**Kick-off: mini quadcopter camera drone**

Our retail customers want a palm-sized camera drone that beginners and older children can fly in a living room. The drones they sell now scratch furniture, break in the first week and show only a fixed view.

Volume is 200,000 a year.

What it must do:
- Fit within 150 x 125 x 55 mm, ready to fly, and weigh no more than 85 g.
- Hover for 5 minutes on a charge, then be flying again within a minute, without tools.
- Keep the propellers from touching a wall, curtain or hand that meets the aircraft from the side.
- Send live video, with the view turned in flight from straight up to straight down at 60 degrees a second.
- Hold its position over a floor indoors, and sense obstacles to the left, to the right and ahead.
- Work up to 30 m from the handset. The handset's stop button must stop all the motors.
- Show a low battery on the aircraft itself.

What it must survive:
- 40 N from a hand pressing it down on a table.
- 20 N sideways at its widest point, from flying into a wall.
- 20 N straight on the nose.

Use is in dry rooms. Power is one lithium cell, 3.7 V nominal. It charges at 5 V through a standard USB Type-C receptacle (shell 8.94 x 3.26 mm), with the plug either way round.

We have our own toolroom, machining, sheet-metal work, plastics moulding, printing, electronics assembly and final assembly. Outside suppliers cover castings, springs, rubber, films and foams, fasteners, small motors, cells, connectors and camera modules.

# The design

Heights are from the table, x runs across and y runs rearward from the midpoint between the rotors.

## What the living room asks for

The working mass is 68 g. Counting walls that our moulds fill, plus leads, gives up to 77 g, so I size thrust for 77 g. The blows are 40 N on the deck, 20 N on a ring and 20 N on the lens.

## Getting four guarded propellers into a palm

1. **Fixed rings serve as the arms.** Clip-on guards would need arms as well. Here each motor pod hangs on three spokes inside a ring. The rings are 56 mm across on 54 mm centres, so each side's pair merges. The blades turn between about 22.5 and 26.3 mm high, inside a ring that spans 21 to 28.6 mm. The tips clear the bore by about 2.3 mm.

2. **The propellers are 41 mm.** The size limit would take about 48 mm. At equal thrust, torque grows with diameter: 0.78 x 48/41 = 0.91 mN m in hover, against a motor rated for 0.7. I stay at 41 mm. The rotors sit 80 mm apart across, which leaves room for a 31 mm fuselage.

3. **Coreless 7 x 16 mm motors drive directly.** A 20 mm can would end 0.2 mm above the table, with no room for a foot. Estimated thrust is 4 x 27 = 108 g on a full cell and 4 x 25 = 100 g on a half-empty one, or 1.4 and 1.3 times 77 g. The motor gives 0.50 mN m an ampere, so hover takes 0.78/0.50 = 1.56 A at four fifths throttle. Four motors draw 5.0 A, and electronics and lights add 0.5 A.

4. **The spokes slope, so the pods can be the feet.** The deck load falls at y = 7.5, so each rear foot takes 40 x 34.5/54/2 = 12.8 N. Shared by three struts at about 22 degrees, that is 11.5 N each. At the thinnest end, 11.5/(1.3 x 1.76) = 5 MPa. Level spokes would carry it in bending. With no load on the deck, the belly stands clear of the table.

## A body that opens where the rings do

5. **The main seam is horizontal.** A left and right split would pull the mould across the ring bores, and they would not release. A lower frame carries pods, spokes and ring undersides; an upper shell carries ring tops and deck. Fourteen screws from below join them.

6. **Nose cover and chin meet on the camera's tilt axis.** Each holds half of the trunnion seats, so the camera drops in with its trunnions whole. A nose blow puts 10 N on each trunnion: 10/(4 x 0.9) = 2.8 MPa on the thinner seat.

## Turning the view slowly with a fast motor

7. **Spur gears, 2,662 to 1.** A 4 x 8 mm motor runs at 44,400 rpm free; the view needs 10 rpm. Two worm pairs could do it, but need crossed shafts with thrust bearings. Five equal compound gears, 40 and 10 teeth, run on two straight pins and share one mould. An idler of 44 teeth and a camera gear of 26 finish the train. Friction and drag take about a twentieth, so 60% duty would leave 57 degrees a second. At 63%, 44,400 x 0.63 x 0.95/2,662 = 10 rpm, or 60 degrees a second.

8. **A slip clutch protects the teeth.** Stalled, the motor gives 0.08 mN m x 2,662 = 0.21 N m before friction. A greased O-ring inside the camera gear slips at about 10 mN m (14 N x 2 mm x 0.36). Turning the camera takes about 1.6 mN m: 1.5 from a spring washer that holds it still within the gears' play, and 0.1 from imbalance. The drive is rated at 3 mN m running.

9. **The camera's flex leaves through the other trunnion.** It is slit, bundled and twists over 15 mm. Stop ribs end the travel at 90 degrees each way.

## Flying again within a minute

10. **The battery is a cassette.** A built-in cell of 0.5 Ah charged at 0.5 A would ground the aircraft for at least an hour. The cassette slides out rearward on rails after one finger lifts a latch. It holds its own charger and USB-C socket, so a spare charges away from the aircraft. The cell, 20 x 37 x 9 mm, lies behind the middle to balance the nose.

11. **Currents.** Full throttle takes 4 x 2.2 + 0.5 = 9.3 A. The controller limits the total to 9.5 A, the blade connector and the cell's protection board are rated at 10 A and the cell itself at 12.5 A.

## Sensing with few parts

12. Three infrared emitters look left, right and ahead. They fire in turn, so one receiver under the belly tells the directions apart. A downward camera in the chin watches the floor. A bought Wi-Fi video module serves both cameras and sits above the flight board.

13. A strip of 12 blue LEDs in each ring shines through thin, lightly pigmented ABS and blinks when the cell is low.

14. Motor leads run in an open channel under the wide spoke. Their plugs are 1.2 mm thick and pass edgewise through the 1.5 mm pod slot.

## Making 200,000 a year

- **Housings, caps, bezel, button and gear case:** ABS, injection moulded, mostly with walls of 0.9 to 1.3 mm. Tall openings have edges leaning 3 to 3.5 degrees where the mould halves shut on each other.
- **Gears:** acetal, moulded with their teeth.
- **Propellers:** polypropylene, moulded in two hands. Blades are 0.8 mm thick with 0.45 mm edges, so that our moulds fill them. A pip marks the clockwise ones.
- **Lens window and icon panel:** polycarbonate film, die cut. Foam pads are die cut too.
- **Flight and charge boards:** FR4, assembled in house.
- **Bought:** motors, cell, cameras, video module, LEDs, infrared parts, switch, connectors, gear pins, O-ring, spring washer and 31 thread-forming 1.4 mm screws.

## Assembly order

1. Thread each motor's plug through pod and web, press in the motors and snap on their caps.
2. Lay in light strips, emitters and receiver.
3. Screw in the chin and glue in the downward camera.
4. Build camera and gearbox, join them, lower them into the chin and screw down the gearbox.
5. Screw down the flight board, with the power button on its switch, plug in the leads and add the video module.
6. Fit the upper shell and its 14 screws.
7. Hook on the nose cover and drive its two screws.
8. Stick on the panel and press on the propellers.
9. Close the battery with four screws and slide it in.

For service, two screws free the nose cover, and the propellers pull off.

## Check against the brief

- **Size:** met, 136 x 110 x 46 mm looking ahead, and 136 x 112 x 47 mm over the lens barrel's sweep as it tilts.
- **Mass, 85 g:** not shown yet. The counts of 68 and 77 g don't include the grilles; 8 g is left for them, for stronger motors and for any larger cell. To be worked out with these and weighed.
- **Five minutes' hover:** 0.5 Ah/5.5 A = 5.5 minutes to empty, so 5 minutes uses 92% of the cell. To be tested; there is little reserve. 0.5 Ah in 5 minutes is 6.0 A, so the grilles and stronger motors together may add no more than 0.5 A, a tenth of what the motors draw, or the cell must grow.
- **Flying again within a minute:** one latch and one slide, given a charged spare, so a second cassette must be packed with each aircraft. It gives one quick restart, then a charge takes at least an hour; whether that is enough is a question for the buyer. To be timed.
- **Side contact:** missed, because a child's fingers that curl over a ring would reach the blades. A wall or a flat hand is kept off, since the blades lie wholly within the rings' height. The propellers stay open from above and below, so a loose curtain is to be tested. Each ring needs a fixed grille below and one above that comes off only with a tool, both with gaps too narrow for fingers. What the grilles cost in mass, thrust and hover time has to be worked out and tested with stronger motors, since these are over their rating already.
- **View:** range met, 90 degrees each way. Speed is 60 degrees a second by calculation, at 63% duty and with friction and drag taken off. To be tested.
- **Live video, position hold, obstacle sensing and 30 m range:** to be tested.
- **Stop button:** provided by radio and firmware, with pull-down resistors that keep the motors off in reset. There is no separate hardware stop, so a hung program could keep the propellers turning. A watchdog timer with its own clock therefore resets the controller when the program hasn't answered it for 0.1 s, and the motors stay off until the handset starts them again. After 1 s without a radio signal the aircraft lands and stops its motors. To be tested.
- **Low-battery signal:** provided by the ring lights and firmware. To be tested.
- **40 N on the deck:** 5 MPa in the spokes; the whole shell is to be tested.
- **20 N on ring and nose:** to be tested.
- **Single cell and USB-C:** cell and socket met, with one cell of 3.7 V nominal and a shell of 8.94 x 3.26 mm. The charge board's circuit gives each CC line its own 5.1 kilohm resistor to ground, so that the plug works either way round. To be tested.
- **Furniture and the first week:** smooth ABS rings and feet meet a flat surface first, except when the camera is partly tilted and its ABS barrel stands about 2 mm ahead of the rings. Scratching and repeated knocks are to be tested.
- **Dry rooms:** the housing isn't sealed, and needn't be.
- **200,000 a year:** the number of cavities in each mould has to be worked out; the compound gears alone come to a million.

Weak spots that stay open:
- Hover torque is a tenth over the motors' continuous rating, which will shorten their life. The grilles will add to it. Motors rated for hover with the grilles on must replace these, with pods to suit.
- Thrust is an estimate, and thick blades cost some of it. It has to be measured before release.
- The camera has no angle sensor. The controller times its angle from the lower stop, so a clutch slip needs a new reference. The firmware must take one on command from the handset.
- The clutch depends on its grease. Dry, it would hold an estimated 22 to 28 mN m, more than twice what the gear teeth are sized for. The O-ring needs a low-friction coating that limits the torque without grease, or the teeth must be made stronger.

The model that follows doesn't have the grilles, the stronger motors or the coated O-ring or stronger teeth. I won't release it for production until all three changes are in, and until they, the watchdog and the lost-signal landing have been tested.

design.py (build123d, millimetres) builds the pieces and their assembly, and ends with product, the parts list, where each made piece names the folder of its shop programs. Its other words: bodies: what moves as one, the first standing still; joins: how the copies of a body hold; joints: a tree, each at 0 in the pose drawn; after: joints that move first; holds_by: the pair that keeps a setting, or hand, or load; flexible: thin and springy; stops: copies that meet at the end of a range; couples: gears, screws, belts and cables; cables: drawn only; order: each copy with the way it comes from, and how far; show: about six seconds of the product at work; comes_out: pulls right out; limbs: a latch, tab or flap that bends as part of its piece; yearly: how many are made in a year; spec: the ratings, loads, sizes and flows of such a product; drives: what moves each axis; tools: tool points with their payload; balances: it walks, flies, swims or balances. Part 1 of 3:

FILE: design.py
"""Ring-guard camera quadcopter. The nose points to -y and the aircraft's left is +x."""
import math
from functools import cache

from build123d import *


WALL, GAP, DRAFT = 1, 0.1, 0.6
SKIN = 0.9  # the wall of deck, nose cover and battery tray: the thinnest that ABS fills
SHUT_OFF = 3.5  # the lean of an opening's edge where the mould's halves shut on each other
LEAN = math.tan(math.radians(SHUT_OFF))
ON_BASE = (Align.CENTER, Align.CENTER, Align.MIN)

# Screws: thread-forming, 1.4 mm
SCREW_D, SCREW_HEAD, SCREW_HEAD_H = 1.4, 2.7, 1.16
PILOT_D, CLEAR_D, COUNTERBORE_D, BOSS_D, OUTER_BOSS_D = 1.1, 1.5, 2.85, 3.1, 3.9

# Rings and webs
ROTOR_X, ROTOR_Y = 40, 27
RING_R, BORE_R, NOTCH_R = 28, 22.8, 1.5
RING_BOTTOM, INNER_SEAM, SEAM, CROWN = 21, 24.3, 27.2, 28.6
RING_TUCK, RING_FLOOR = 3.8, 22.8  # the underside leans in; the floor of the light channel
ROOT_ANGLE = 122  # where a ring's outline leaves its circle for the fuselage
WING_IN = 9.5  # a wing starts inside the fuselage
BELL = {-180: 5, -165: 6.3, -150: 8.6, -135: 10, -120: 8, -105: 5.1, -90: 4.2, -75: 4.8, -60: 5, 180: 5}  # angle round the rotor: width of the bell mouth
HUMP, HUMP_END, HUMP_HALF, FLARE = 2.2, 47, 15, 2  # the web swells toward the fuselage and flares into its side
RING_SCREW_R, RING_BOSS_R, RING_SCREW_ANGLES, ROOT_SCREW, WEB_SCREW_X = 25.5, 25.8, (60, -40), (17, 41), 30.4
SCREW_SEAT, BOSS_JOINT, SHELL_BOSS_D = 21.9, 23.5, 2.8
WEB_DOME_X, WEB_DOME_R = 42.5, 2
WEB_FACET = [(44, 3), (48.3, 4.9)]  # under each side emitter the web ends in a flat facet

# Fuselage: y, half width, crease x, crease z, deck z, fullness of the side
HULL = [(-56, 14.4, 10.3, 44.0, 45.4, 0.85), (-44, 14.9, 10.6, 44.6, 46.1, 0.82), (-32, 15.3, 10.9, 44.9, 46.4, 0.72),
        (-20, 15.5, 11.1, 44.5, 46.0, 0.6), (-8, 15.5, 11.1, 43.4, 44.9, 0.52), (4, 15.5, 10.9, 41.8, 43.3, 0.5),
        (16, 15.5, 10.5, 39.6, 40.9, 0.5), (28, 15.4, 9.9, 36.9, 38.1, 0.5), (40, 15.2, 9.1, 33.8, 34.8, 0.5),
        (52, 14.8, 8.2, 30.3, 31.1, 0.5)]
HULL_HALF, BELLY_HALF, BELLY, BELLY_R, KEEL_WALL = 15.5, 13.4, 7, 2, 1.15
TAIL = [(BELLY, 48, 55.7), (SEAM, 51.7, 59.9), (32.5, 48.3, 56.7)]  # z, y of the rear face, x + y of the corner facets
PANEL_Y, PANEL_Z, PANEL_TILT, PANEL_W, PANEL_L, PANEL_T, PANEL_RIM, PANEL_CORNER = 7.5, 42.85, -10, 10, 14.4, 0.3, 0.8, 0.4
BUTTON_Y, BUTTON_D, BUTTON_TOP, BUTTON_TILT, BUTTON_FLANGE = 29.8, 5, 37.6, -14, 6.5

# Nose
NOSE_Y, TILT_Y, TILT_Z = -53.7, -44, 33.5
CHEEK_IN, CHEEK_CHAMFER, CHEEK_END, CHEEK_TIP = 9.5, 2.2, -46, -48.8
CUTOUT_TOP_Y, CUTOUT_LOW_Y, BROW_Z, CHIN_SILL = -35, -36.8, 41.4, 22.1
CROSS_SEAM_Y, SIDE_SEAM_Z, NOSE_GAP = -10.3, 29.8, 0.15
NOSE_SEAM = [(CHEEK_END, TILT_Z), (CHEEK_END + 0.2, SIDE_SEAM_Z), (-19, SIDE_SEAM_Z), (CROSS_SEAM_Y - 1, 31.4), (CROSS_SEAM_Y, 42), (CROSS_SEAM_Y, 50)]
CHEEK_PANEL = [(-56, 25), (-56, 41), (-35, 41.6, 9), (-26, 33, 9), (-25, 25)]  # a land on each cheek
SLIT_X, SLIT_L, SLIT_W, HOOK_HALF, HOOK_Z, HOOK_TIP, BARB = 4.3, 2.8, 0.6, 2.8, 40.4, 38.8, 0.6
HOOK_SIDE = [(HOOK_HALF, HOOK_TIP), (HOOK_HALF + (50 - HOOK_TIP) * LEAN, 50)]  # the hook widens toward its root
TIP_SCREW, TIP_SEAT = (11.7, -50.3), 29
STEP_Y, STEP_HALF, CHIN_Z, CHIN_KNEE, CHIN_END = -21.5, 10, 12.2, (-31, 15.8), -13
PROW = [(-20.3, BELLY), (-37.5, RING_BOTTOM)]  # the belly rises to the nose
CHIN_SCREWS = [(-0.8, -17), (8.3, -14.9)]
CHIN_RIB = [(10.5, -36.2), (9.8, -31), (9.8, -17), (8.3, -17), (8.3, -31), (9.1, -36.2)]
CHIN_RIB_TOP = [(-37, 26.5), (-35, 26.5), (-32.5, 21.6), (-29.5, 19.6), (-26, 19.1), (-22, 19.1), (-17, 16)]
BUTTRESS_X, BUTTRESS_W, BUTTRESS_FOOT = (-9.1, -3.4), 1.3, -23.6  # they back the battery's header and carry the flight board's front edge
RECEIVER, FRONT_EMITTER, DOWN_CAMERA = (-7, -15.7), (5, -18.8, 10), (-4.9, -26.6, 17.5)
RECEIVER_W, RECEIVER_DOME, DOWN_CAMERA_W, DOWN_BARREL, DOWN_PINHOLE = 6, 5, 6, 4, 2.6
SIDE_EMITTER = (46.2, 0, 24.6)

# Pods, spokes, motors (7 x 16 coreless) and propellers
POD_R, POD_TOP, POD_PARTING, FOOT_R, FOOT_H = 4.9, 17.2, 13.45, 2.2, 1.7
MOTOR_D, MOTOR_L, MOTOR_SHAFT, MOTOR_REACH, MOTOR_Z, MOTOR_GRIP = 7, 16, 1, 5, 20.2, 0.08
SPOKE_W, WIRE_SPOKE_W, CHANNEL_W, WIRE_SPOKE, NIBS_R, NIB_GAP = 1.3, 3.5, 1.5, -120, (12, 19), 1.1
SPOKE_TOP, SPOKE_LOW = [(POD_R, 16), (BORE_R, 22.6)], [(POD_R, 13), (BORE_R, 20.7)]
WIRE_HOLE_R, WIRE_HOLE_L, SLOT_TOP, LUG_ANGLES = 25.4, 3.3, 11.5, (60, 180, 300)  # a motor's flat plug passes slot and hole edgewise
POD_SLOTS = [(0, SLOT_TOP, SPOKE_W), (-WIRE_SPOKE, SLOT_TOP, SPOKE_W), (WIRE_SPOKE, SPOKE_LOW[0][1], CHANNEL_W)]  # angle, top, width
SLOT_BACK_LEAN, SLOT_BACK_KNEE = 3, 14.4  # the floor of the groove behind a slot leans, for the mould's halves to shut on
LUG_Z, LUG_W, LUG_R, LOOP_Z, LOOP_W, LOOP_BAR, CAP_WINDOW_W = 12.6, 2.4, 5.5, 11.2, 5.2, 1.2, 2.2
LOOP_R = (5.25, POD_R + 0.03)  # inside a loop, at its bar and at its root: it leans 3 degrees
HUB_R, HUB_Z, HUB_H, HUB_BORE, BLADE_Z, PROP_PITCH = 3, 22, 5.6, 0.95, 2.9, 24
BLADE_T, BLADE_EDGE = 0.8, 0.45  # thick enough for the melt to fill the blades
PIP_D, PIP_H, PIP_R = 1, 0.25, 8.6  # a pip on the clockwise blades and on their wide spokes tells which propeller goes where
BLADE = [(2.6, 1, -1.1), (5.6, 1.8, -3.3), (8.6, 2.1, -4.4), (11.6, 2.1, -4.1), (14.6, 1.9, -3.2), (17.6, 1.6, -2.2), (20.5, 1.2, -1.2)]  # radius, leading edge, trailing edge
ROTORS = {"front left": (1, -1, 25), "front right": (-1, -1, 20), "rear right": (-1, 1, 20), "rear left": (1, 1, 25)}  # side, end, angle of the blades
CLOCKWISE = {name: side * end < 0 for name, (side, end, _) in ROTORS.items()}

# Camera housing, about the tilt axis
CAM_HALF, CAM_CORNER, CAM_FRONT, CAM_BACK, BARREL_R, CAM_FACE = 8.7, 3.2, 7.7, 7.2, 8, 10.8
BEZEL_D, BEZEL_T, BEAD_R, LENS_D, WINDOW_D, WINDOW_T = 14.1, 1.4, 6, 6, 8, 0.3
BEZEL_SEAT, BARREL_BORE = CAM_FACE - BEZEL_T - 0.3, 12.6
GROOVE_R, GROOVE_W, GROOVE = 5.5, 1.8, 0.6  # a groove in the bezel's seat takes spare glue and the vestige of the bezel's gate
BARREL_FLOOR = BEZEL_SEAT - GROOVE - WALL
SENSOR_W, SENSOR_Y, SENSOR_RIB_X, SENSOR_POST_Z, PEG_Z, PEG_D = 8, (-4.6, -1.8), 3.2, 2.7, 6.7, 1.4
TRUNNION_D, HOLLOW_TRUNNION_D, FLEX_BORE, TRUNNION_END, COLLAR_D = 4, 4.8, 2.8, 11.9, 6
STOP_R, STOP_W, STOP_RIB, STOP_RIB_Z = 4.3, 4.4, 1.5, 1.6
# Slip clutch: an O-ring, squeezed by a quarter between the trunnion and the camera gear (14 N) and fitted with silicone grease, slips at about 10 mN m, at a stop or a knock
RING_BORE, RING_CORD, SPIGOT_D, GLAND_D, GLAND_X, FLANGE_T, CAMERA_GEAR_T, GEAR_HUB_D = 4, 1, 2.2, 5.5, (11, 12.25), 0.4, 2.25, 6.7
# Drag washer: 3 N a mm, pressed 0.3 by the left cheek; its 1.5 mN m hold the camera (0.1 mN m out of balance) still within the gears' play
WASHER_D, WASHER_BORE, WASHER_T, WASHER_PRESS = 9, 6.2, 0.1, 0.3

# Tilt gears, 2662 : 1, with silicone grease on teeth and pins
MODULE, SHIFT, BACKLASH = 0.3, 0.3, 0.04
PINION_TEETH, WHEEL_TEETH, IDLER_TEETH, CAMERA_TEETH, COMPOUNDS = 10, 40, 44, 26, 5
WHEEL_T, COMPOUND_L, PINION_L, GEAR_STEP, GEAR_X, IDLER_X, IDLER_T, IDLER_STUB = 1.1, 3, 1.35, 1.55, 2.7, 10.75, 1.15, 2
GEAR_FRAME_X, CASE_RIM, GEAR_COVER_X, CASE_R, IDLER_ROOM, EAR_R, EYE_R = 1.1, 10.65, 12, 6.5, 7.1, 2.2, 4.55
CASE_FLOOR, CASE_FILLET, ROOT_FILLET = 1.05, WALL / 2, 0.45
WEB_R, WEB_SINK = (2.4, 4.6), 0.3  # the wheels' backs are sunk between hub and rim, where the gate's vestige lies
PIN_D, PIN_L, PIN_FEET, PIN_ROOM = 1, 12, (0.8, -0.2), 1.25
IDLER_ANGLE, PIN_A_ANGLE, PIN_B_ANGLE, MOTOR_ANGLE, PILLAR_ANGLES = -25, -15, 67, 96, (-32, 156)
FOOT_X, FOOT_Z, FOOT_T, FOOT_HALF, FOOT_SCREW_HALF, GUSSET_HALF, GUSSET_H, DOWEL_X, DOWEL_D = -3.1, 24.6, 1.2, 6.8, 5.3, 2.8, 3.8, -0.6, 1.5
TILT_MOTOR_D, TILT_MOTOR_L, TILT_SHAFT, TILT_REACH = 4, 8, 0.7, 2.85

# Battery cassette and its bay
BAY_Y, BAY_HALF, BAY_ROOF, BAY_WALL, NECK_HALF = -5.9, 11.5, 23.5, 1.3, 10.1
LEDGES_Y, LEDGE_L, RAIL_Y, RAIL_T = (5, 20, 35), 6, (0.5, 39), 1.2
ROOF_T, ROOF_WINDOWS, ROOF_WINDOW_W = 1.15, [(0, 10.8), (16.8, 27.8), (35.4, 47.4)], 17  # windows in the bay's roof save weight
RAMP_L, LEDGE_RAMP, RAIL_RAMP = 2.2, 0.6, 0.35  # lead-in on ledges and rails
TRAY_TOP, SNOUT_Y, SNOUT_Z, LID_WALL = 19.8, -10.8, 12.6, 1.05
LID_SCREWS, LID_SEAT = [(11.5, -2.2), (10.1, 42.9)], 19.4
LATCH_W, LATCH_SLIT, LATCH_ROOM, LATCH_ROOT, LATCH_TIP, LATCH_TOP, SILL = 8, 0.7, 1.15, 6, -9.4, 9.8, 8.75
LATCH_T, LATCH_PAD, LATCH_BARB, LATCH_BED, GUARD_W, GUARD_H = 1.5, 0.25, 0.75, 4.4, 1.4, 0.5
GRIP_RIB_Y = 43
LABEL_Y, LABEL_W, LABEL_L, LABEL_DEPTH, DIMPLE_D, DIMPLE_PITCH = 17.2, 16, 25, 0.2, 1.8, 32
CELL_W, CELL_L, CELL_T, CELL_Y, CELL_PAD = 20, 37, 9, 3.7, (16, 28, 1)
USB_AT, USB_W, USB_T, USB_LEG, CHARGE_LAMP = (4.3, -7.85), 8.94, 3.26, 3.2, (4.3, -4.2)  # USB Type-C receptacle shell
BLADES_X, BLADE_PITCH, BLADE_SOCKET, USB_POST = -5, 2.5, (7.2, 3.8), (0.2, -4.7)

# Boards
BOARD_T = 0.8
CHARGE_BOARD, CHARGE_Z, CELL_PADS = (8.9, -9.65, 2.1), 15.1, [(-6, -0.2), (-1.4, 0.4), (6, -0.2)]  # half width, front, rear; plus, thermistor, minus
FLIGHT_BOARD, FLIGHT_Z = (11.5, -15, 36), 27.2
FLIGHT_SCREWS = [(0, -2.6), (8.5, 33), (-8.5, 33)]
VIDEO_BOARD, VIDEO_Z, VIDEO_POSTS, HEADER_AT = (10.8, -9.5, 16.5), 32.7, [(8.3, 13.8), (-8.3, 13.8)], (0, -7.6)
PITCH, SOCKET_X, MOTOR_SOCKET_Y, SOCKET_DEPTH, SOCKET_H, NOSE_SOCKET, TILT_SOCKET = 1.25, 6.5, 7.3, 4.5, 3.5, (2.8, -12.6), (9.3, -12.6)
FLAT_PITCH, FLAT_PLUG, FLAT_SOCKET = 1.2, (4.2, 3, 1.2), (5, 4.2, 1.5)  # the motors' connector: length, width, height
BLADE_HEADER_Y, BLADE_HEADER_T, AERIAL = -12.7, 3.4, (-10.2, 28.6)
BAROMETER, FOAM, FOAM_WINDOW = (7.6, 22.5), (6.2, 5.7, 2), (3.2, 2.7)
SWITCH_W, SWITCH_BODY, SWITCH_RIM, SWITCH_H, SWITCH_HEAD, SWITCH_TRAVEL = 6, 3.5, 4.3, 7.3, 2.4, 0.25
STRIP_ANGLE, STRIP_H, STRIP_T, STRIP_LEDS, LED_PITCH = 114, 1.4, 0.12, 12, 20


# ---------------------------------------------------------------- drawing aids

def polar(r, angle):
    return Vector(r * math.cos(math.radians(angle)), r * math.sin(math.radians(angle)))


def between(table, at):
    """The value of a table of (place, value) at that place, on straight lines."""
    table = sorted(table)
    (a, u), (b, v) = next((pair for pair in zip(table, table[1:]) if at <= pair[1][0]), table[-2:])
    return u + (v - u) * (at - a) / (b - a)


def row(count, pitch):
    return [(k - (count - 1) / 2) * pitch for k in range(count)]


def both_sides(points):
    return [*points, *[(-p[0], *p[1:]) for p in reversed(points) if p[0]]]


def corners(points):
    """Rear left points and their mirror images in the other three rings."""
    return sorted({(side * x, end * y) for x, y in points for side in (1, -1) for end in (1, -1)})


def four(shape):
    """A rear left shape and its mirror images in the other three rings."""
    pair = [shape, shape.mirror(Plane.XZ)]
    return pair + [s.mirror(Plane.YZ) for s in pair]


def outline(plane, points):
    """A face through points; a third number rounds that corner."""
    with BuildSketch(plane) as sketch:
        with BuildLine():
            Polyline(*[p[:2] for p in points], close=True)
        make_face()
        for p in points:
            if len(p) > 2 and p[2] > 0:
                fillet(sketch.vertices().sort_by_distance(p[:2])[0], p[2])
    return sketch.sketch


def prism(plane, points, span, mode=Mode.ADD):
    return extrude(outline(plane.offset(span[0]), points), span[1] - span[0], dir=plane.z_dir, mode=mode)


def drafted(points, span, mode=Mode.ADD, draft=DRAFT):
    """An upright prism whose outline holds at the bottom and narrows upward."""
    return extrude(outline(Plane.XY.offset(span[0]), points), span[1] - span[0], dir=(0, 0, 1), taper=draft, mode=mode)


def turned(points, mode=Mode.ADD):
    return revolve(outline(Plane.XZ, points), Axis.Z, mode=mode)


def block(x, y, z, mode=Mode.ADD):
    with Locations((sum(x) / 2, sum(y) / 2, sum(z) / 2)):
        return Box(abs(x[1] - x[0]), abs(y[1] - y[0]), abs(z[1] - z[0]), mode=mode)


def rib(x, y, span, plane=Plane.XY, mode=Mode.ADD):
    """A block with its tip at span[0], which widens by the draft toward its root at span[1]."""
    with BuildSketch(plane.offset(span[0])) as tip:
        with Locations((sum(x) / 2, sum(y) / 2)):
            Rectangle(abs(x[1] - x[0]), abs(y[1] - y[0]))
    return extrude(tip.sketch, span[1] - span[0], taper=-DRAFT, mode=mode)


def posts(places, d, span, mode=Mode.ADD, draft=0.0, plane=Plane.XY):
    """Round bosses or holes of diameter d at span[0], which widen by the draft toward span[1]."""
    length = abs(span[1] - span[0])
    ends = (d / 2, d / 2 + length * math.tan(math.radians(draft)))[::1 if span[1] > span[0] else -1]
    with Locations(*[plane.location * Location((*p[:2], min(span))) for p in places]):
        return Cone(*ends, length, align=ON_BASE, mode=mode) if draft else Cylinder(d / 2, length, align=ON_BASE, mode=mode)


def pilots(places, mouth, floor, mode=Mode.SUBTRACT, plane=Plane.XY):
    """Blind holes for thread-forming screws, with a lead-in."""
    posts(places, PILOT_D, (floor, mouth), mode, plane=plane)
    posts(places, PILOT_D, (mouth + math.copysign(0.3, floor - mouth), mouth), mode, 25, plane)


def cradle(plane, at, d, span, mode=Mode.SUBTRACT):
    """A half-round seat, open upward."""
    u, z = at
    posts([at], d, span, mode, plane=plane)
    prism(plane, [(u - d / 2, z), (u + d / 2, z), (u + d / 2 + 0.1, z + 5), (u - d / 2 - 0.1, z + 5)], span, mode)


# ---------------------------------------------------------------- the skin
# Each body takes an inset: 0 gives the outside, WALL the room inside.

def wing_edge(inset, z, x_end=WING_IN):
    """The rear left wing's outline, from the notch round the ring to the fuselage."""
    centre = Vector(ROTOR_X, ROTOR_Y, z)
    notch = Vector(ROTOR_X + math.sqrt((RING_R + NOTCH_R) ** 2 - ROTOR_Y ** 2), 0, z)
    way, along, r = (centre - notch).normalized(), polar(1, ROOT_ANGLE + 90), NOTCH_R + inset
    turn, root = notch + way * r, centre + polar(RING_R - inset, ROOT_ANGLE)
    return Wire([Edge.make_three_point_arc(notch - Vector(r, 0), notch + (way - Vector(1, 0)).normalized() * r, turn),
                 Edge.make_three_point_arc(turn, centre + polar(RING_R - inset, 30), root),
                 Edge.make_line(root, root + along * ((x_end - root.X) / along.X))])


def wing_slab(inset, z0, z1, trim=None):
    """The wing's plan between two heights, less a profile (inward, z; an arc, then lines) swept along its edge."""
    edge, corner = wing_edge(inset, z0), (WING_IN, 0, z0)
    slab = Solid.extrude(Face(Wire([*edge.edges(), Edge.make_line(edge @ 1, corner), Edge.make_line(corner, edge @ 0)])), (0, 0, z1 - z0))
    if trim:
        path = wing_edge(0, z0, WING_IN - 4)
        a, b, c, *rest = [Vector((path @ 0).X - inward, 0, z) for inward, z in trim]
        profile = Wire([Edge.make_three_point_arc(a, b, c), *[Edge.make_line(p, q) for p, q in zip([c, *rest], [*rest, a])]])
        slab -= Solid.sweep(Face(profile), path)
    return slab.solid()


def wing_point(angle, step):
    """The wing's top: steps 0 to 6 climb the bell mouth, the others cross the web and flare into the fuselage."""
    bell = sum(between(BELL.items(), (angle + d + 180) % 360 - 180) for d in (-5, 0, 5)) / 3
    reach = (45 ** -8 + (max(-polar(1, angle).X, 0) / 34.5) ** 8) ** (-1 / 8)
    climb = math.radians(15 * min(step, 6))
    p = Vector(ROTOR_X, ROTOR_Y) + polar(BORE_R + bell * (1 - math.cos(climb)) + (reach - BORE_R - bell) * max(step - 6, 0) / 10, angle)
    swell = HUMP * min(max((HUMP_END - p.X) / (HUMP_END - HULL_HALF), 0), 1.3) ** 2 + 2 * FLARE / (1 + math.exp((p.X - HULL_HALF + 1) / 1.7))
    return p + Vector(0, 0, INNER_SEAM + (CROWN - INNER_SEAM + swell * math.exp(-(p.Y / HUMP_HALF) ** 2)) * math.sin(climb))


def wing_top(inset):
    rings = []
    for step in range(-1, 17):
        points = []
        for angle in range(-180, 180, 5):
            up = (wing_point(angle, step + 0.3) - wing_point(angle, step - 0.3)).cross(wing_point(angle + 2, step) - wing_point(angle - 2, step))
            points.append(wing_point(angle, step) - up.normalized() * inset)
        rings.append(Wire([Edge.make_spline(points, periodic=True, parameters=list(range(len(points) + 1)))]))
    return Shell.make_loft(rings).face()


@cache
def wing(inset):
    """The rear left ring top with its half of the web."""
    if inset:
        blank = wing_slab(inset, INNER_SEAM - 0.3, 40)
    else:
        lip = [(-0.05, CROWN - 0.8), (0.2, CROWN - 0.25), (0.8, CROWN + 0.12), (0.8, 41), (-0.5, 41), (-0.5, CROWN - 0.8)]
        blank = wing_slab(0, SEAM, 40, lip) + Solid.make_cylinder(RING_R - 1.2, SEAM - INNER_SEAM, Plane((ROTOR_X, ROTOR_Y, INNER_SEAM)))
    return min(blank.split(wing_top(inset), keep=Keep.ALL), key=lambda s: s.center().Z)


def hull_section(y, half, crease_x, crease_z, deck, full, inset):
    """Two bowed sides, two softened creases and a crowned deck."""
    half, crease_x, crease_z, deck = half - inset, crease_x - 0.55 * inset, crease_z - 0.95 * inset, deck - 1.03 * inset
    foot, crease = Vector(half, y, SEAM - 0.3 * max(inset, 0)), Vector(crease_x, y, crease_z)
    knee = Vector(half - 0.25 - max(y - 20, 0) * 0.06, y, SEAM + full * (crease_z - SEAM))
    low, high = crease + (knee - crease).normalized() * 0.5, crease + (Vector(crease_x / 2, y, deck) - crease).normalized() * 0.5
    flip = lambda points: [Vector(-p.X, y, p.Z) for p in reversed(points)]
    side, top = [[foot, knee, low], [low, crease, high]], [high, Vector(crease_x / 3, y, deck + (deck - high.Z) / 3)]
    base = [*flip([foot]), *([(-half, y, SEAM - 2), (half, y, SEAM - 2)] if inset > 0 else []), foot]
    return Wire([Edge.make_bezier(*points) for points in (*side, top + flip(top), *map(flip, reversed(side)))] + [Edge.make_line(a, b) for a, b in zip(base, base[1:])])


def tail_at(z, inset=0.0):
    return [between([(level[0], level[k]) for level in TAIL], z) - slant * inset for k, slant in ((1, 1.15), (2, 1.55))]


def tail_facets(inset):
    """All that lies ahead of the tail's facets."""
    plans = []
    for z in (BELLY - 1, SEAM, 48):
        y, corner = tail_at(z, inset)
        plans.append(outline(Plane.XY.offset(z), both_sides([(corner - y, y), (20, corner - 20), (20, -60)])).wire())
    return Solid.make_loft(plans, ruled=True)


def nose_facets(inset):
    """All that lies behind the cheeks' rounded, chamfered tips."""
    def side(x, cut):
        front, top = NOSE_Y + 1.08 * inset + cut, 44 - 1.2 * inset - 2.4 * cut
        over = [(front, TILT_Z), (front + 0.7, top - 0.4, 7 - inset - 1.6 * cut), (-30, top + 3.2 + 1.8 * cut), (-10, 52), (60, 52)]
        under = [(60, CHIN_Z + inset), (STEP_Y + 0.2 * inset, CHIN_Z + inset), (CHIN_KNEE[0] + 0.5 * inset, CHIN_KNEE[1] + 0.9 * inset),
                 (PROW[1][0] + 0.5 * inset, PROW[1][1] + 0.95 * inset), (front + 0.4, 25.5 + inset - 0.2 * cut, 3 - inset)]
        return outline(Plane.YZ.offset(x), over + under).wire()
    flat = CHEEK_IN + 0.6
    return Solid.make_loft([side(-16, CHEEK_CHAMFER), side(-flat, 0), side(flat, 0), side(16, CHEEK_CHAMFER)], ruled=True)


@cache
def hull(inset):
    """The fuselage above the seam, before nose and tail are trimmed."""
    return Solid.make_loft([hull_section(*station, inset) for station in HULL])


@cache
def deck_and_wings(inset):
    skin = SKIN * inset / WALL
    with BuildPart() as part:
        add(hull(skin))
        add(tail_facets(skin), mode=Mode.INTERSECT)
        add(four(wing(inset)))
    return part.part


def nose_zone(gap=0.0):
    """The nose cover's side of its seam; the gap opens the upright parts of the seam."""
    with BuildPart() as zone:
        prism(Plane.YZ, [(-60, 50), (-60, TILT_Z), *[(y + gap * (1 if y < -40 else -1), z) for y, z in NOSE_SEAM]], (-20, 20))
    return zone.part


def cutout(inset, rear):
    """The camera's room between the cheeks, with draft both ways from the tilt axis."""
    levels = [(10, 0.25), (TILT_Z, 0), (50, 0.25)]
    return Solid.make_loft([outline(Plane.XY.offset(z), both_sides([(CHEEK_IN + inset + lean, -60), (CHEEK_IN + inset + lean, rear + inset + lean, 0.6 + inset)])).wire() for z, lean in levels], ruled=True)


@cache
def brow(inset):
    """The nose above the seam."""
    with BuildPart() as part:
        add(hull(inset))
        if not inset:
            with BuildPart():
                add(hull(-0.15))
                prism(Plane.YZ, CHEEK_PANEL, (-20, 20), Mode.INTERSECT)
        add(nose_facets(inset), mode=Mode.INTERSECT)
        add(cutout(inset, CUTOUT_TOP_Y), mode=Mode.SUBTRACT)
    return part.part


def jaw_side(inset):
    return both_sides([(14.6 - inset, TILT_Z + 1), (14.3 - inset, SEAM, 30), (13.3 - inset, RING_BOTTOM), (13.1 - inset, 8)])


@cache
def jaw(inset):
    """The nose below the seam."""
    with BuildPart() as part:
        prism(Plane.XZ, jaw_side(inset), (-CHIN_END - inset, 60))
        add(nose_facets(inset), mode=Mode.INTERSECT)
        add(cutout(inset, CUTOUT_LOW_Y), mode=Mode.SUBTRACT)
    return part.part


def chin_plan(gap):
    return both_sides([(STEP_HALF - gap, CHIN_END), (STEP_HALF - gap, CHIN_KNEE[0] - gap), (12.4 - gap, -36.5 - gap), (12.4 - gap, -38 - gap), (20, -38 - gap), (20, -60)])


@cache
def keel(inset, extra=0.0):
    """The fuselage below the seam, battery included; extra thickens its flanks."""
    with BuildPart() as part:
        side = [(HULL_HALF - inset, SEAM + bool(inset)), (HULL_HALF - 0.1 - inset - extra, RING_BOTTOM), (BELLY_HALF - 0.88 * inset - extra, BELLY + inset, BELLY_R - inset)]
        prism(Plane.XZ, both_sides(side), (-60, -PROW[1][0]))
        add(tail_facets(inset), mode=Mode.INTERSECT)
        (y, _), (nose, top) = PROW
        prism(Plane.YZ, [(y + 0.35 * inset, BELLY + inset, 3 - inset), (nose, top + 1.3 * inset), (nose, 30), (60, 30), (60, BELLY + inset)], (-20, 20), Mode.INTERSECT)
    return part.part


def bay_front(z):
    """The bay's front wall leans for draft."""
    return BAY_Y - (RING_BOTTOM - z) * 0.012


@cache
def trough(inset):
    """The rear left ring's underside with its half of the web."""
    lean = [(0.15 + 1.03 * inset, SEAM + 0.2), (1.5 + 1.05 * inset, RING_BOTTOM + 2.8 + 0.3 * inset), (RING_TUCK + 0.3 + 0.45 * inset, RING_BOTTOM - 0.1 + inset)]
    return wing_slab(0, RING_BOTTOM + inset, SEAM + GAP * bool(inset), [*lean, (-0.5, lean[2][1]), (-0.5, lean[0][1])])


def bore(inset):
    """A ring's bore; the frame's inner wall ends at the inner seam."""
    wall = BORE_R + inset
    if inset == WALL:
        profile = [(wall + 1.1, 15), (wall + 1.1, RING_FLOOR), (wall, RING_FLOOR), (wall, INNER_SEAM), (0, INNER_SEAM)]
    elif inset:
        profile = [(wall, 15), (wall, INNER_SEAM - 0.1), (0, INNER_SEAM - 0.1)]
    else:
        profile = [(wall + 0.25, 15), (wall + 0.25, RING_BOTTOM), (wall - 0.25, RING_BOTTOM + 0.7), (wall, INNER_SEAM), (wall + 1.3, INNER_SEAM), (wall + 1.3, 30), (0, 30)]
    with BuildPart() as part:
        turned([(0, 15), *profile])
    return part.part.moved(Location((ROTOR_X, ROTOR_Y, 0)))


@cache
def tub(inset):
    """The frame's body: ring undersides, webs, front belly and the roof of the battery bay."""
    bulkhead = BAY_WALL * inset / WALL
    with BuildPart() as part:
        add(four(trough(inset)))
        add(keel(inset, (KEEL_WALL - WALL) * inset / WALL))
        add(four(bore(inset)), mode=Mode.SUBTRACT)
        prism(Plane.YZ, [(bay_front(0) - bulkhead, 0), (BAY_Y - bulkhead, RING_BOTTOM + inset), (60, RING_BOTTOM + inset), (60, 0)], (-HULL_HALF - 0.1, HULL_HALF + 0.1), Mode.SUBTRACT)
        block(row(2, 2 * (BAY_HALF + bulkhead)), (BAY_Y - bulkhead, 60), (RING_BOTTOM - 1, BAY_ROOF + ROOF_T * inset / WALL), Mode.SUBTRACT)
        recess = [outline(Plane.XY.offset(z), both_sides([(STEP_HALF + inset + lean, -40), (STEP_HALF + inset + lean, STEP_Y + inset + lean, 1.5 + inset)])) for z, lean in ((0, 0.8), (20, -0.4))]
        with BuildPart(mode=Mode.SUBTRACT):
            loft(recess)
            prism(Plane.YZ, [(0, 0), (0, CHIN_Z), (STEP_Y, CHIN_Z), (CHIN_KNEE[0], CHIN_KNEE[1] + 0.2), (-33, 0)], (-20, 20), Mode.INTERSECT)
    return part.part


# ---------------------------------------------------------------- airframe

RING_SCREWS, RING_BOSSES = (corners([tuple(Vector(ROTOR_X, ROTOR_Y) + polar(r, a))[:2] for a in RING_SCREW_ANGLES] + [ROOT_SCREW]) for r in (RING_SCREW_R, RING_BOSS_R))
WEB_SCREWS = corners([(WEB_SCREW_X, 0)])
TIP_SCREWS = both_sides([TIP_SCREW])
PANEL_PLANE = Plane((0, PANEL_Y, PANEL_Z)).rotated((PANEL_TILT, 0, 0))


def shell_bosses():
    """The rear left wing's screw bosses, which end inside its wall"""
    with BuildPart() as bosses:
        places = [(x, y) for x, y in RING_SCREWS + WEB_SCREWS if x > 0 and y >= 0]
        posts(places, SHELL_BOSS_D, (INNER_SEAM, CROWN + 3), draft=DRAFT)
        add(wing(WALL / 2), mode=Mode.INTERSECT)
        posts(places, SHELL_BOSS_D, (INNER_SEAM, BOSS_JOINT), draft=-3)
    return bosses.part


def shell_pilots():
    """The screws' holes, pointed under the ring tops"""
    with BuildPart() as holes:
        pilots(RING_SCREWS + WEB_SCREWS, BOSS_JOINT, SEAM - 0.5, Mode.ADD)
        posts(RING_SCREWS + WEB_SCREWS, PILOT_D, (SEAM - 0.5, SEAM + 0.2), draft=-25)
    return holes.part


def shell_front():
    """What the shell leaves to the nose cover and the chin."""
    with BuildPart() as front:
        add(nose_zone())
        block((-20, 20), (-60, CHEEK_END + 0.4), (20, 40))
    return front.part


def plinth_room():
    """The panel's plinth is hollow"""
    with BuildPart() as room:
        with BuildSketch(PANEL_PLANE.offset(-SKIN)):
            RectangleRounded(PANEL_W - 0.6, PANEL_L - 0.6, 1)
        extrude(amount=-1.5, taper=-30)
    return room.part


def make_upper_shell():
    with BuildPart() as shell:
        add(deck_and_wings(0))
        with BuildSketch(PANEL_PLANE.offset(PANEL_T)):
            RectangleRounded(PANEL_W + 2 * PANEL_RIM, PANEL_L + 2 * PANEL_RIM, 1)
        extrude(amount=-1.5, taper=-20)
        with BuildPart(mode=Mode.SUBTRACT):
            add(deck_and_wings(WALL))
            add(plinth_room())
            for side in (1, -1):  # a ledge under the nose cover's sides
                prism(Plane.YZ, [(CHEEK_END - 1, SIDE_SEAM_Z - 1.3), (-19, SIDE_SEAM_Z - 1.3), (-12, SIDE_SEAM_Z + 0.2), (-12, 33), (CHEEK_END - 1, 33)], sorted((side * (HULL_HALF - 2), side * 20)), Mode.SUBTRACT)
        with BuildPart(mode=Mode.SUBTRACT):
            add(shell_front())
            with BuildSketch(PANEL_PLANE):
                RectangleRounded(PANEL_W + 2 * GAP, PANEL_L + 2 * GAP, 0.5)
            extrude(amount=1)
            posts([(0, BUTTON_Y)], BUTTON_D + 0.5, (33, 42))
        with BuildPart():  # the rib that the nose cover hooks under and tabs over the side emitters
            rib((-SLIT_X, SLIT_X), (CROSS_SEAM_Y + 0.05, CROSS_SEAM_Y + 1.25), (HOOK_Z + 0.05, 44.6))
            for side in (1, -1):
                block((side * (SIDE_EMITTER[0] + 2.6), side * (SIDE_EMITTER[0] + 3.7)), (-1.35, 1.35), (SIDE_EMITTER[2] + 1.55, CROWN - 0.6))
        add(four(shell_bosses()))
        add(shell_pilots(), mode=Mode.SUBTRACT)
    return shell.part


def slot_backs():
    """Radius and height of the floor of the groove behind each slot, from the motor's seat to the pod's mouth."""
    r, seat = MOTOR_D / 2 + 0.08, MOTOR_Z - MOTOR_L
    wide = r + (SLOT_BACK_KNEE - seat) * math.tan(math.radians(SLOT_BACK_LEAN))
    return [(r, seat), (wide, SLOT_BACK_KNEE), (wide + 0.03, POD_TOP)]


def pod_room():
    """The motor's seat, the room for its leads and the hole through which it is pushed out."""
    r, seat = MOTOR_D / 2 + 0.02, MOTOR_Z - MOTOR_L
    with BuildPart() as room:
        turned([(0, -1), (0.7, -1), (0.7, FOOT_H + 0.6), (2.2, FOOT_H + 1), (2.7, seat), (r, seat), (r + 0.13, POD_TOP - 0.3), (r + 0.25, POD_TOP), (0, POD_TOP)])
        with BuildPart():  # grooves behind the slots
            for angle, _, width in POD_SLOTS:
                prism(Plane.YZ.rotated((0, 0, angle)), both_sides([(width / 2 + 0.25, seat), (width / 2 + 0.4, POD_TOP)]), (3, 6))
            turned([(0, seat), *slot_backs(), (0, POD_TOP)], Mode.INTERSECT)
        crest = (MOTOR_D - MOTOR_GRIP) / 2
        for angle in LUG_ANGLES:  # three straight ribs with a lead-in grip the can over the seat's whole length
            with BuildPart(mode=Mode.SUBTRACT):
                prism(Plane.XZ.rotated((0, 0, angle)), [(crest, seat), (crest, POD_TOP - 1.2), (r + 0.3, POD_TOP - 0.4), (r + 0.3, seat)], (-1, 1))
                prism(Plane.YZ.rotated((0, 0, angle)), both_sides([(0.23, seat), (0.09, POD_TOP)]), (0, POD_R), Mode.INTERSECT)
    return room.part


def wire_ways():
    """A slot in the pod under each spoke, and the channel and hole for the motor's leads."""
    roof = lambda r: between(SPOKE_TOP, r) - 1.2
    with BuildPart() as ways:
        for angle, top, width in POD_SLOTS:
            prism(Plane.YZ.rotated((0, 0, angle)), both_sides([(width / 2 + 0.14, 1), (width / 2, top)]), (3, 6))
        near, far = (WIRE_HOLE_R + u for u in row(2, WIRE_HOLE_L))
        prism(Plane.XZ.rotated((0, 0, WIRE_SPOKE)), [(0, FOOT_H + 0.3), (FOOT_R + 0.2, FOOT_H + 0.3), (FOOT_R + 0.2, 1), (6, 1), (far, 15), (far, RING_FLOOR + 0.1), (near, RING_FLOOR + 0.1), (near, roof(near)), (3, roof(3)), (3, 5), (0, 5)], (-CHANNEL_W / 2, CHANNEL_W / 2))
        for r in NIBS_R:  # pairs of nibs pinch the leads
            for span in ((NIB_GAP / 2, CHANNEL_W), (-CHANNEL_W, -NIB_GAP / 2)):
                prism(Plane.XZ.rotated((0, 0, WIRE_SPOKE)), [(r - 0.5, between(SPOKE_LOW, r)), (r + 0.5, between(SPOKE_LOW, r) + 0.4), (r + 0.5, SEAM), (r - 0.5, SEAM)], span, Mode.SUBTRACT)
    return ways.part


@cache
def pod():
    """The rear left motor pod on its three spokes, about the rotor's axis."""
    top, low = (lambda r, line=line: (r, between(line, r)) for line in (SPOKE_TOP, SPOKE_LOW))
    with BuildPart() as part:
        turned([(0, 0), (FOOT_R - 0.1, 0, 0.8), (FOOT_R, FOOT_H - 0.3), (POD_R - 0.13, FOOT_H + 0.8, 0.9), (POD_R, POD_PARTING), (POD_R - 0.05, POD_TOP), (0, POD_TOP)])
        for angle in (0, -WIRE_SPOKE):
            prism(Plane.XZ.rotated((0, 0, angle)), [low(4.2), low(BORE_R + 0.7), top(BORE_R + 0.7), top(4.2)], (-SPOKE_W / 2, SPOKE_W / 2))
        end, under = WIRE_HOLE_R + WIRE_HOLE_L / 2 + 0.9, RING_BOTTOM - 0.7
        prism(Plane.XZ.rotated((0, 0, WIRE_SPOKE)), [low(4), (BORE_R, under), (end, under), (end, RING_BOTTOM + 0.5), (BORE_R + 0.7, RING_BOTTOM + 0.5), top(BORE_R + 0.7), top(4)], (-WIRE_SPOKE_W / 2, WIRE_SPOKE_W / 2))
        with BuildPart():  # lugs for the cap, their crests and ramps round about the pod's axis
            for angle in LUG_ANGLES:
                prism(Plane.XZ.rotated((0, 0, angle)), [(4, LUG_Z - 1), (6, LUG_Z - 1), (6, POD_TOP), (4, POD_TOP)], (-LUG_W / 2, LUG_W / 2))
            turned([(0, LUG_Z), (LUG_R, LUG_Z), (LUG_R, LUG_Z + 1), (4.35, LUG_Z + 3.4), (0, LUG_Z + 3.4)], Mode.INTERSECT)
    return part.part


def at_rotors(shape):
    return four(shape.moved(Location((ROTOR_X, ROTOR_Y, 0))))


def frame_notches():
    """Openings of the frame that are open upward: emitter seats, the battery's way in, the windows over its ledges and in its roof."""
    top_of_roof = BAY_ROOF + ROOF_T + 0.2
    with BuildPart() as notches:
        for side in (1, -1):
            cradle(Plane.YZ, SIDE_EMITTER[1:], 3.05, sorted((side * SIDE_EMITTER[0], side * (SIDE_EMITTER[0] + 7))), Mode.ADD)
            for y in LEDGES_Y:
                front, rear, ledge, top = y - LEDGE_L / 2 - 0.2, y + LEDGE_L / 2 + 0.2, RING_BOTTOM + WALL, top_of_roof
                window = [(front, ledge), (rear - RAMP_L, ledge), (rear, ledge - LEDGE_RAMP), (rear, top), (front, top)]
                prism(Plane.YZ, window, sorted((side * (NECK_HALF + 0.1), side * BAY_HALF)))
        cradle(Plane.XZ, FRONT_EMITTER[::2], 3.05, (-FRONT_EMITTER[1], -STEP_Y + 0.3), Mode.ADD)
        drafted(both_sides([(NECK_HALF - 0.05, BAY_Y - BAY_WALL - 0.5), (NECK_HALF - 0.05, bay_front(SILL) + 0.05)]), (SILL, top_of_roof), draft=-SHUT_OFF)
        for front, rear in ROOF_WINDOWS:
            drafted(both_sides([(ROOF_WINDOW_W / 2, front, 2), (ROOF_WINDOW_W / 2, rear, 2)]), (BAY_ROOF, top_of_roof), draft=-SHUT_OFF)
    return notches.part


def chin_seat():
    """What the frame leaves open for the chin."""
    with BuildPart() as seat:
        prism(Plane.XY, chin_plan(0), (CHIN_Z, 30))
        prism(Plane.XZ, jaw_side(-GAP), (0, 60), Mode.INTERSECT)
    return seat.part


def frame_fittings():
    """Bosses, posts, ledges and pockets inside the frame"""
    with BuildPart() as fittings:
        posts(RING_BOSSES, OUTER_BOSS_D - 0.1, (RING_BOTTOM + 0.3, RING_FLOOR - 0.05))
        posts(RING_BOSSES, BOSS_D + 0.4, (SCREW_SEAT, BOSS_JOINT))
        posts(WEB_SCREWS, SHELL_BOSS_D + GAP + 2 * SKIN, (BOSS_JOINT + 1, RING_BOTTOM + 0.5), draft=DRAFT)
        for side in (1, -1):
            for y in LEDGES_Y:
                edge, front, rear = side * (NECK_HALF + 0.2), y - LEDGE_L / 2, y + LEDGE_L / 2
                prism(Plane.XY, [(edge, front), (edge, rear - 0.8), (edge + side * 0.8, rear), (edge + side * 1.6, rear), (edge + side * 1.6, front)], (RING_BOTTOM, RING_BOTTOM + WALL))
            with BuildPart():  # carries a front corner of the flight board
                rib((side * (FLIGHT_BOARD[0] - 0.9), side * (BELLY_HALF + 0.3)), [BLADE_HEADER_Y + v for v in row(2, BUTTRESS_W)], (FLIGHT_Z, BELLY))
                add(keel(WALL / 2), mode=Mode.INTERSECT)
            x, _, z = SIDE_EMITTER
            prism(Plane.XZ, [(side * (x + u), v) for u, v in ((0, RING_BOTTOM + 0.6), (0.4, RING_BOTTOM + 0.6), (1.3, RING_FLOOR - 0.3), (1.25, z + 0.8), (0.05, z + 0.8))], (-2.8, 2.8))
        (x, y), half = RECEIVER, RECEIVER_W / 2 + GAP
        rib((x - half - 1.2, x + half + 1.2), (y - half - 1.2, y + half + 1.2), (BELLY + 2.7, BELLY + 0.5))
        rib((x - half, x + half), (y - half, y + half), (BELLY + WALL, CHIN_Z), mode=Mode.SUBTRACT)
        block((FRONT_EMITTER[0] - 2.8, FRONT_EMITTER[0] + 2.8), (STEP_Y + 0.7, FRONT_EMITTER[1]), (BELLY + 0.8, FRONT_EMITTER[2] + 0.8))
        posts(CHIN_SCREWS, BOSS_D, (CHIN_Z, BELLY + 0.5), draft=DRAFT)
        posts(FLIGHT_SCREWS, BOSS_D, (FLIGHT_Z, BAY_ROOF + 0.5), draft=DRAFT)
        posts([(0, BUTTON_Y)], 2.2, (FLIGHT_Z - GAP, BAY_ROOF + 0.5), draft=DRAFT)  # backs the board under the power switch
        posts(VIDEO_POSTS, BOSS_D - 0.1, (VIDEO_Z, BAY_ROOF + 0.5), draft=DRAFT)
        for x, y in VIDEO_POSTS:  # shoulders for the flight board
            rib([x + u for u in row(2, BUTTRESS_W)], [y + v for v in row(2, POST_HOLE + 1.2)], (FLIGHT_Z, BAY_ROOF + 0.5))
    return fittings.part


def frame_counterbores():
    with BuildPart() as holes:
        posts(RING_SCREWS + WEB_SCREWS, COUNTERBORE_D, (RING_BOTTOM - 1, SCREW_SEAT))
    return holes.part


def boss_seats():
    """Seats that locate the shell's bosses, and the screws' holes under them"""
    with BuildPart() as seats:
        posts(RING_SCREWS + WEB_SCREWS, SHELL_BOSS_D + GAP, (BOSS_JOINT, SEAM + 1), draft=DRAFT)
        posts(RING_SCREWS + WEB_SCREWS, CLEAR_D, (SCREW_SEAT, SEAM))
    return seats.part


def make_lower_frame():
    with BuildPart() as frame:
        with BuildPart():
            posts(RING_BOSSES, OUTER_BOSS_D, (RING_BOTTOM, SEAM - 0.3), draft=DRAFT)
            with Locations(*[(x, y, RING_BOTTOM + 0.5) for x, y in corners([(WEB_DOME_X, 0)])]):
                Sphere(WEB_DOME_R, arc_size1=-90, arc_size2=0, align=(Align.CENTER, Align.CENTER, Align.MAX))
            for side in (1, -1):
                plan = [(side * x, y) for x, y in WEB_FACET] + [(side * x, -y) for x, y in reversed(WEB_FACET)]
                drafted(plan, (RING_BOTTOM, INNER_SEAM), draft=-5)
        add(tub(0))
        add([tub(WALL), chin_seat()], mode=Mode.SUBTRACT)
        add([frame_fittings(), *at_rotors(pod())])
        x, y, _ = Vector(ROTOR_X, ROTOR_Y) + polar(PIP_R, WIRE_SPOKE)
        crest = between(SPOKE_TOP, PIP_R) + PIP_H + 0.1
        posts([(side * x, end * y) for name, (side, end, _) in ROTORS.items() if CLOCKWISE[name]], PIP_D, (crest - 1, crest))
        with BuildPart(mode=Mode.SUBTRACT):
            posts([RECEIVER], RECEIVER_DOME + 2 * GAP, (0, CHIN_Z))
            block([RECEIVER[0] + u for u in row(2, 2.2)], [RECEIVER[1] + v for v in row(2, 5.8)], (0, CHIN_Z))
            pilots(CHIN_SCREWS, CHIN_Z, BELLY + 1.2, Mode.ADD)
            pilots(FLIGHT_SCREWS, FLIGHT_Z, BAY_ROOF - 1, Mode.ADD)
            pilots(VIDEO_POSTS, VIDEO_Z, VIDEO_Z - 4, Mode.ADD)
            add([frame_counterbores(), boss_seats(), frame_notches(), *at_rotors(pod_room() + wire_ways())])
    return frame.part


def trunnion_seats():
    posts([(TILT_Y, TILT_Z)], TRUNNION_D + 0.2, (CHEEK_IN - 0.5, CHEEK_IN + 1.2), plane=Plane.YZ)
    posts([(TILT_Y, TILT_Z)], HOLLOW_TRUNNION_D + 0.2, (-CHEEK_IN - 1.2, 0.5 - CHEEK_IN), plane=Plane.YZ)


def cover_openings():
    """The cheeks' inner walls end at the tilt axis, and the camera swings through under the brow."""
    with BuildPart() as openings:
        block((-CHEEK_IN - 1.2, CHEEK_IN + 1.2), (-60, CUTOUT_TOP_Y + 2), (20, TILT_Z))
        drafted(both_sides([(CHEEK_IN - 0.05, CUTOUT_TOP_Y - 0.7), (CHEEK_IN - 0.05, CUTOUT_TOP_Y + 2)]), (TILT_Z, BROW_Z), draft=SHUT_OFF)
        trunnion_seats()
    return openings.part


def chin_openings():
    """The outer walls end under the ring roots, and the camera swings through over the rear wall."""
    top, crest = TILT_Z + 2, CHIN_RIB_TOP[0][1]
    edge = lambda y, foot: [(y - (top - foot) * LEAN, top), (y, foot)]
    with BuildPart() as openings:
        for x, rear in (((CHEEK_IN + 1.2, 30), 0), ((-30, -CHEEK_IN - 1.2), TILT_Y), ((-30, -TRUNNION_END - 0.3), 0)):
            prism(Plane.YZ, [*edge(CHEEK_END + 0.25, SEAM - GAP), (rear, SEAM - GAP), (rear, top)], x)
        with BuildPart():
            prism(Plane.YZ, [*edge(CUTOUT_LOW_Y - 0.7, CHIN_SILL), (CUTOUT_LOW_Y + 2, CHIN_SILL), (CUTOUT_LOW_Y + 2, top)], (-20, 20))
            side = [(CHEEK_IN - 0.55, CHIN_SILL), (CHEEK_IN - 0.55 + (crest - CHIN_SILL) * LEAN, crest), (CHEEK_IN + 1.3, crest), (CHEEK_IN + 1.3, top)]
            prism(Plane.XZ, both_sides(side), (0, 60), Mode.INTERSECT)
        trunnion_seats()
    return openings.part


def cheek_fillings(way):
    """Solid cheek tips for the screws and a stop rib for the camera; way is 1 above the tilt axis, -1 below"""
    far, stop = TILT_Z + way * 14, TILT_Y + STOP_W / 2 + 0.05
    prism(Plane.YZ, [(-60, TILT_Z), (CHEEK_TIP, TILT_Z), (CHEEK_TIP + 0.2, far), (-60, far)], (-20, 20))
    prism(Plane.YZ, [(stop, TILT_Z + way * STOP_RIB_Z), (stop + STOP_RIB, TILT_Z + way * STOP_RIB_Z), (stop + STOP_RIB + 0.13, far), (stop - 0.13, far)], (-20, -CHEEK_IN))

def make_nose_cover():
    with BuildPart() as cover:
        add(brow(0))
        with BuildPart(mode=Mode.SUBTRACT):
            add(brow(SKIN))
            with BuildPart(mode=Mode.SUBTRACT):
                cheek_fillings(1)
        add(nose_zone(NOSE_GAP), mode=Mode.INTERSECT)
        add(cover_openings(), mode=Mode.SUBTRACT)
        pilots(TIP_SCREWS, TILT_Z, TIP_SEAT + 8.7)
        for side in (1, -1):
            block((side * SLIT_X - SLIT_W / 2, side * SLIT_X + SLIT_W / 2), (CROSS_SEAM_Y - SLIT_L, 0), (40, 50), Mode.SUBTRACT)
        # The hook on the tongue between the slits
        back = CROSS_SEAM_Y - NOSE_GAP
        hook = [(back, 44.7), (back + 0.05, HOOK_Z), (CROSS_SEAM_Y + BARB, HOOK_Z), (CROSS_SEAM_Y + BARB, HOOK_Z - 0.4), (back - 0.2, HOOK_TIP), (back - WALL, HOOK_TIP), (back - WALL - 0.1, 44.7)]
        with BuildPart():
            prism(Plane.YZ, hook, (-SLIT_X, SLIT_X))
            prism(Plane.XZ, both_sides(HOOK_SIDE), (0, 20), Mode.INTERSECT)
    return cover.part


def make_chin():
    with BuildPart() as chin:
        add(jaw(0))
        with BuildPart(mode=Mode.SUBTRACT):
            add(jaw(WALL))
            with BuildPart(mode=Mode.SUBTRACT):
                cheek_fillings(-1)
                posts(TIP_SCREWS, COUNTERBORE_D + 2 * WALL, (TIP_SEAT + 0.6, 20), draft=DRAFT)
        prism(Plane.XY, chin_plan(GAP), (0, TILT_Z), Mode.INTERSECT)
        add(chin_openings(), mode=Mode.SUBTRACT)
        posts(TIP_SCREWS, COUNTERBORE_D, (TIP_SEAT, 20), Mode.SUBTRACT, DRAFT)
        posts(TIP_SCREWS, CLEAR_D, (20, 40), Mode.SUBTRACT)
        posts(CHIN_SCREWS, CLEAR_D + 0.1, (0, 20), Mode.SUBTRACT)
        # Ribs that carry the cheeks back to the screws, buttresses for the battery's header, the gearbox's bosses and dowel, the downward camera's socket
        x, y, z = DOWN_CAMERA
        with BuildPart():
            drafted(CHIN_RIB, (CHIN_Z, SEAM))
            mirror(about=Plane.YZ)
            prism(Plane.YZ, [(CHIN_RIB_TOP[0][0], CHIN_Z), *CHIN_RIB_TOP, (CHIN_RIB_TOP[-1][0], CHIN_Z)], (-20, 20), Mode.INTERSECT)
            with BuildPart():
                back = BLADE_HEADER_Y - BLADE_HEADER_T / 2 + 0.05
                for u in BUTTRESS_X:
                    left, right = (u + w for w in row(2, BUTTRESS_W))
                    drafted([(left, BUTTRESS_FOOT), (right, BUTTRESS_FOOT), (right, back), (left, back)], (CHIN_Z, FLIGHT_Z))
                prism(Plane.YZ, [(back - 2, FLIGHT_Z), (BUTTRESS_FOOT, z + 1), (BUTTRESS_FOOT, FLIGHT_Z)], (-20, 20), Mode.SUBTRACT)
            posts(FOOT_SCREWS, BOSS_D, (FOOT_Z, CHIN_Z), draft=DRAFT)
            posts([DOWEL], DOWEL_D + 0.7, (FOOT_Z, CHIN_Z), draft=DRAFT)
            posts([DOWN_CAMERA], DOWN_BARREL + 2 * WALL + 0.4, (z, CHIN_Z), draft=DRAFT)
            for way in (1, -1):
                near = y + way * (DOWN_CAMERA_W / 2 + 0.05)
                rib((BUTTRESS_X[0], BUTTRESS_X[1] + 0.3), (near, near + way * WALL), (z + 1.2, CHIN_Z))
            add(jaw(WALL / 2), mode=Mode.INTERSECT)
        posts([DOWEL], DOWEL_D, (FOOT_Z, FOOT_Z + 0.8))
        posts([DOWEL], DOWEL_D, (FOOT_Z + 0.8, FOOT_Z + 1.1), draft=-35)
        pilots(FOOT_SCREWS, FOOT_Z, FOOT_Z - 3.8)
        posts([DOWN_CAMERA], DOWN_BARREL + GAP, (z - 1.5, z + 1), Mode.SUBTRACT)
        posts([DOWN_CAMERA], DOWN_PINHOLE, (0, z), Mode.SUBTRACT)
    return chin.part


def make_icon_panel():
    with BuildPart() as panel:
        with BuildSketch():
            RectangleRounded(PANEL_W, PANEL_L, PANEL_CORNER)
        extrude(amount=PANEL_T)
    return panel.part


BUTTON_Z = FLIGHT_Z + BOARD_T + SWITCH_H - 1.8


def make_power_button():
    top = Plane((0, 0, BUTTON_TOP - BUTTON_Z)).rotated((BUTTON_TILT, 0, 0))
    with BuildPart() as button:
        posts([(0, 0)], BUTTON_D + 0.1, (0, 7), draft=-DRAFT)
        split(bisect_by=top, keep=Keep.BOTTOM)
        posts([(0, 0)], BUTTON_FLANGE, (0, WALL))  # keeps it under the deck
        with BuildSketch(top):
            with Locations((0, -1.1)):
                SlotOverall(2.4, 0.6, rotation=90)
        extrude(amount=-0.2, mode=Mode.SUBTRACT)
        half = (SWITCH_HEAD - 0.04) / 2  # presses on the switch's square head
        block((-half, half), (-half, half), (0, 1.8), Mode.SUBTRACT)
        posts([(0, 0)], 2, (1.8, 3.2), Mode.SUBTRACT)
    return button.part


# ---------------------------------------------------------------- rotors

def cap_room():
    with BuildPart() as room:
        turned([(0, POD_TOP - 1), (MOTOR_D / 2 + 0.4, POD_TOP - 1), (MOTOR_D / 2 + 0.05, MOTOR_Z + 0.05, 0.4), (0, MOTOR_Z + 0.05)])
    return room.part


def make_motor_cap():
    top, (bar, root) = MOTOR_Z + 0.05 + LOOP_BAR, LOOP_R
    with BuildPart() as cap:
        turned([(bar, LOOP_Z), (bar + SKIN, LOOP_Z), (root + 1, MOTOR_Z - 0.9, 0.6), (4, MOTOR_Z - 0.9), (4, POD_TOP), (root, POD_TOP)])
        with BuildSketch(Plane.XY.offset(LOOP_Z)):
            with PolarLocations(POD_R, 3, LUG_ANGLES[0]):
                Rectangle(4, LOOP_W + 0.1)
        extrude(amount=10, taper=DRAFT, mode=Mode.INTERSECT)
        with BuildSketch(Plane.XY.offset(LOOP_Z + LOOP_BAR)):
            with PolarLocations(POD_R, 3, LUG_ANGLES[0]):
                Rectangle(4, LOOP_W - 2 * LOOP_BAR)
        extrude(amount=10, taper=-DRAFT, mode=Mode.SUBTRACT)
        turned([(1.5, POD_TOP), (POD_R, POD_TOP), (POD_R - 0.05, top - 0.8), (POD_R - 0.75, top), (1.5, top)])
        add(cap_room(), mode=Mode.SUBTRACT)
        with BuildSketch(Plane.XY.offset(MOTOR_Z - 1.4)):
            with PolarLocations(4.3, 3):
                RectangleRounded(3, CAP_WINDOW_W, 0.4)
        extrude(amount=4, mode=Mode.SUBTRACT)
    return cap.part


def camber(r, lead, trail, lift=0.0, belly=0.0):
    """Three points along a blade's mean line at that radius."""
    slope = min(PROP_PITCH / (2 * math.pi * r), 0.62)
    return [Vector(r, y, BLADE_Z + y * slope + (lift + rise) * math.hypot(1, slope)) for y, rise in ((lead, 0), ((lead + trail) / 2, 0.04 * (lead - trail) + belly), (trail, 0))]


def blade_section(*station):
    over, under = (camber(*station, way * BLADE_EDGE / 2, way * (BLADE_T - BLADE_EDGE) / 2) for way in (1, -1))
    return Face(Wire([Edge.make_three_point_arc(*over), Edge.make_line(over[2], under[2]), Edge.make_three_point_arc(*under[::-1]), Edge.make_line(under[0], over[0])]))


def make_propeller_ccw():
    with BuildPart() as propeller:
        blade = loft([blade_section(*station) for station in BLADE])
        add(blade.rotate(Axis.Z, 180))
        turned([(0, 0), (HUB_R - 0.1, 0, 0.5), (HUB_R, BLADE_Z - 0.3), (HUB_R - 0.03, HUB_H, 2), (0, HUB_H)])
        with BuildSketch():  # cored from below
            Circle(2.2)
            Circle(1.25, mode=Mode.SUBTRACT)
        extrude(amount=2.8, mode=Mode.SUBTRACT)
        posts([(0, 0)], HUB_BORE, (0, MOTOR_Z + MOTOR_REACH - HUB_Z), Mode.SUBTRACT)  # the shaft's end stops on the bore's floor
        posts([(0, 0)], HUB_BORE, (0.3, 0), Mode.SUBTRACT, 25)
        posts([(0, 0)], 0.6, (0, HUB_H), Mode.SUBTRACT)
        posts([(0, 1.7), (0, -1.7)], 1, (HUB_H - 1.3, HUB_H), Mode.SUBTRACT)
    return propeller.part


def make_propeller_cw():
    with BuildPart() as propeller:
        add(make_propeller_ccw())
        _, y, z = camber(*next(station for station in BLADE if station[0] == PIP_R))[1]
        posts([(PIP_R, y), (-PIP_R, -y)], PIP_D, (z + 0.2, z + BLADE_T / 2 + PIP_H + 0.1))
        mirror(about=Plane.XZ, mode=Mode.REPLACE)
    return propeller.part


# ---------------------------------------------------------------- nose camera (origin on the tilt axis, looking along -y)

def octagon(ahead, half):
    cut = CAM_CORNER * half / CAM_HALF
    return outline(Plane.XZ.offset(ahead), both_sides([(half - cut, half), (half, half - cut), (half, cut - half), (half - cut, -half)]))
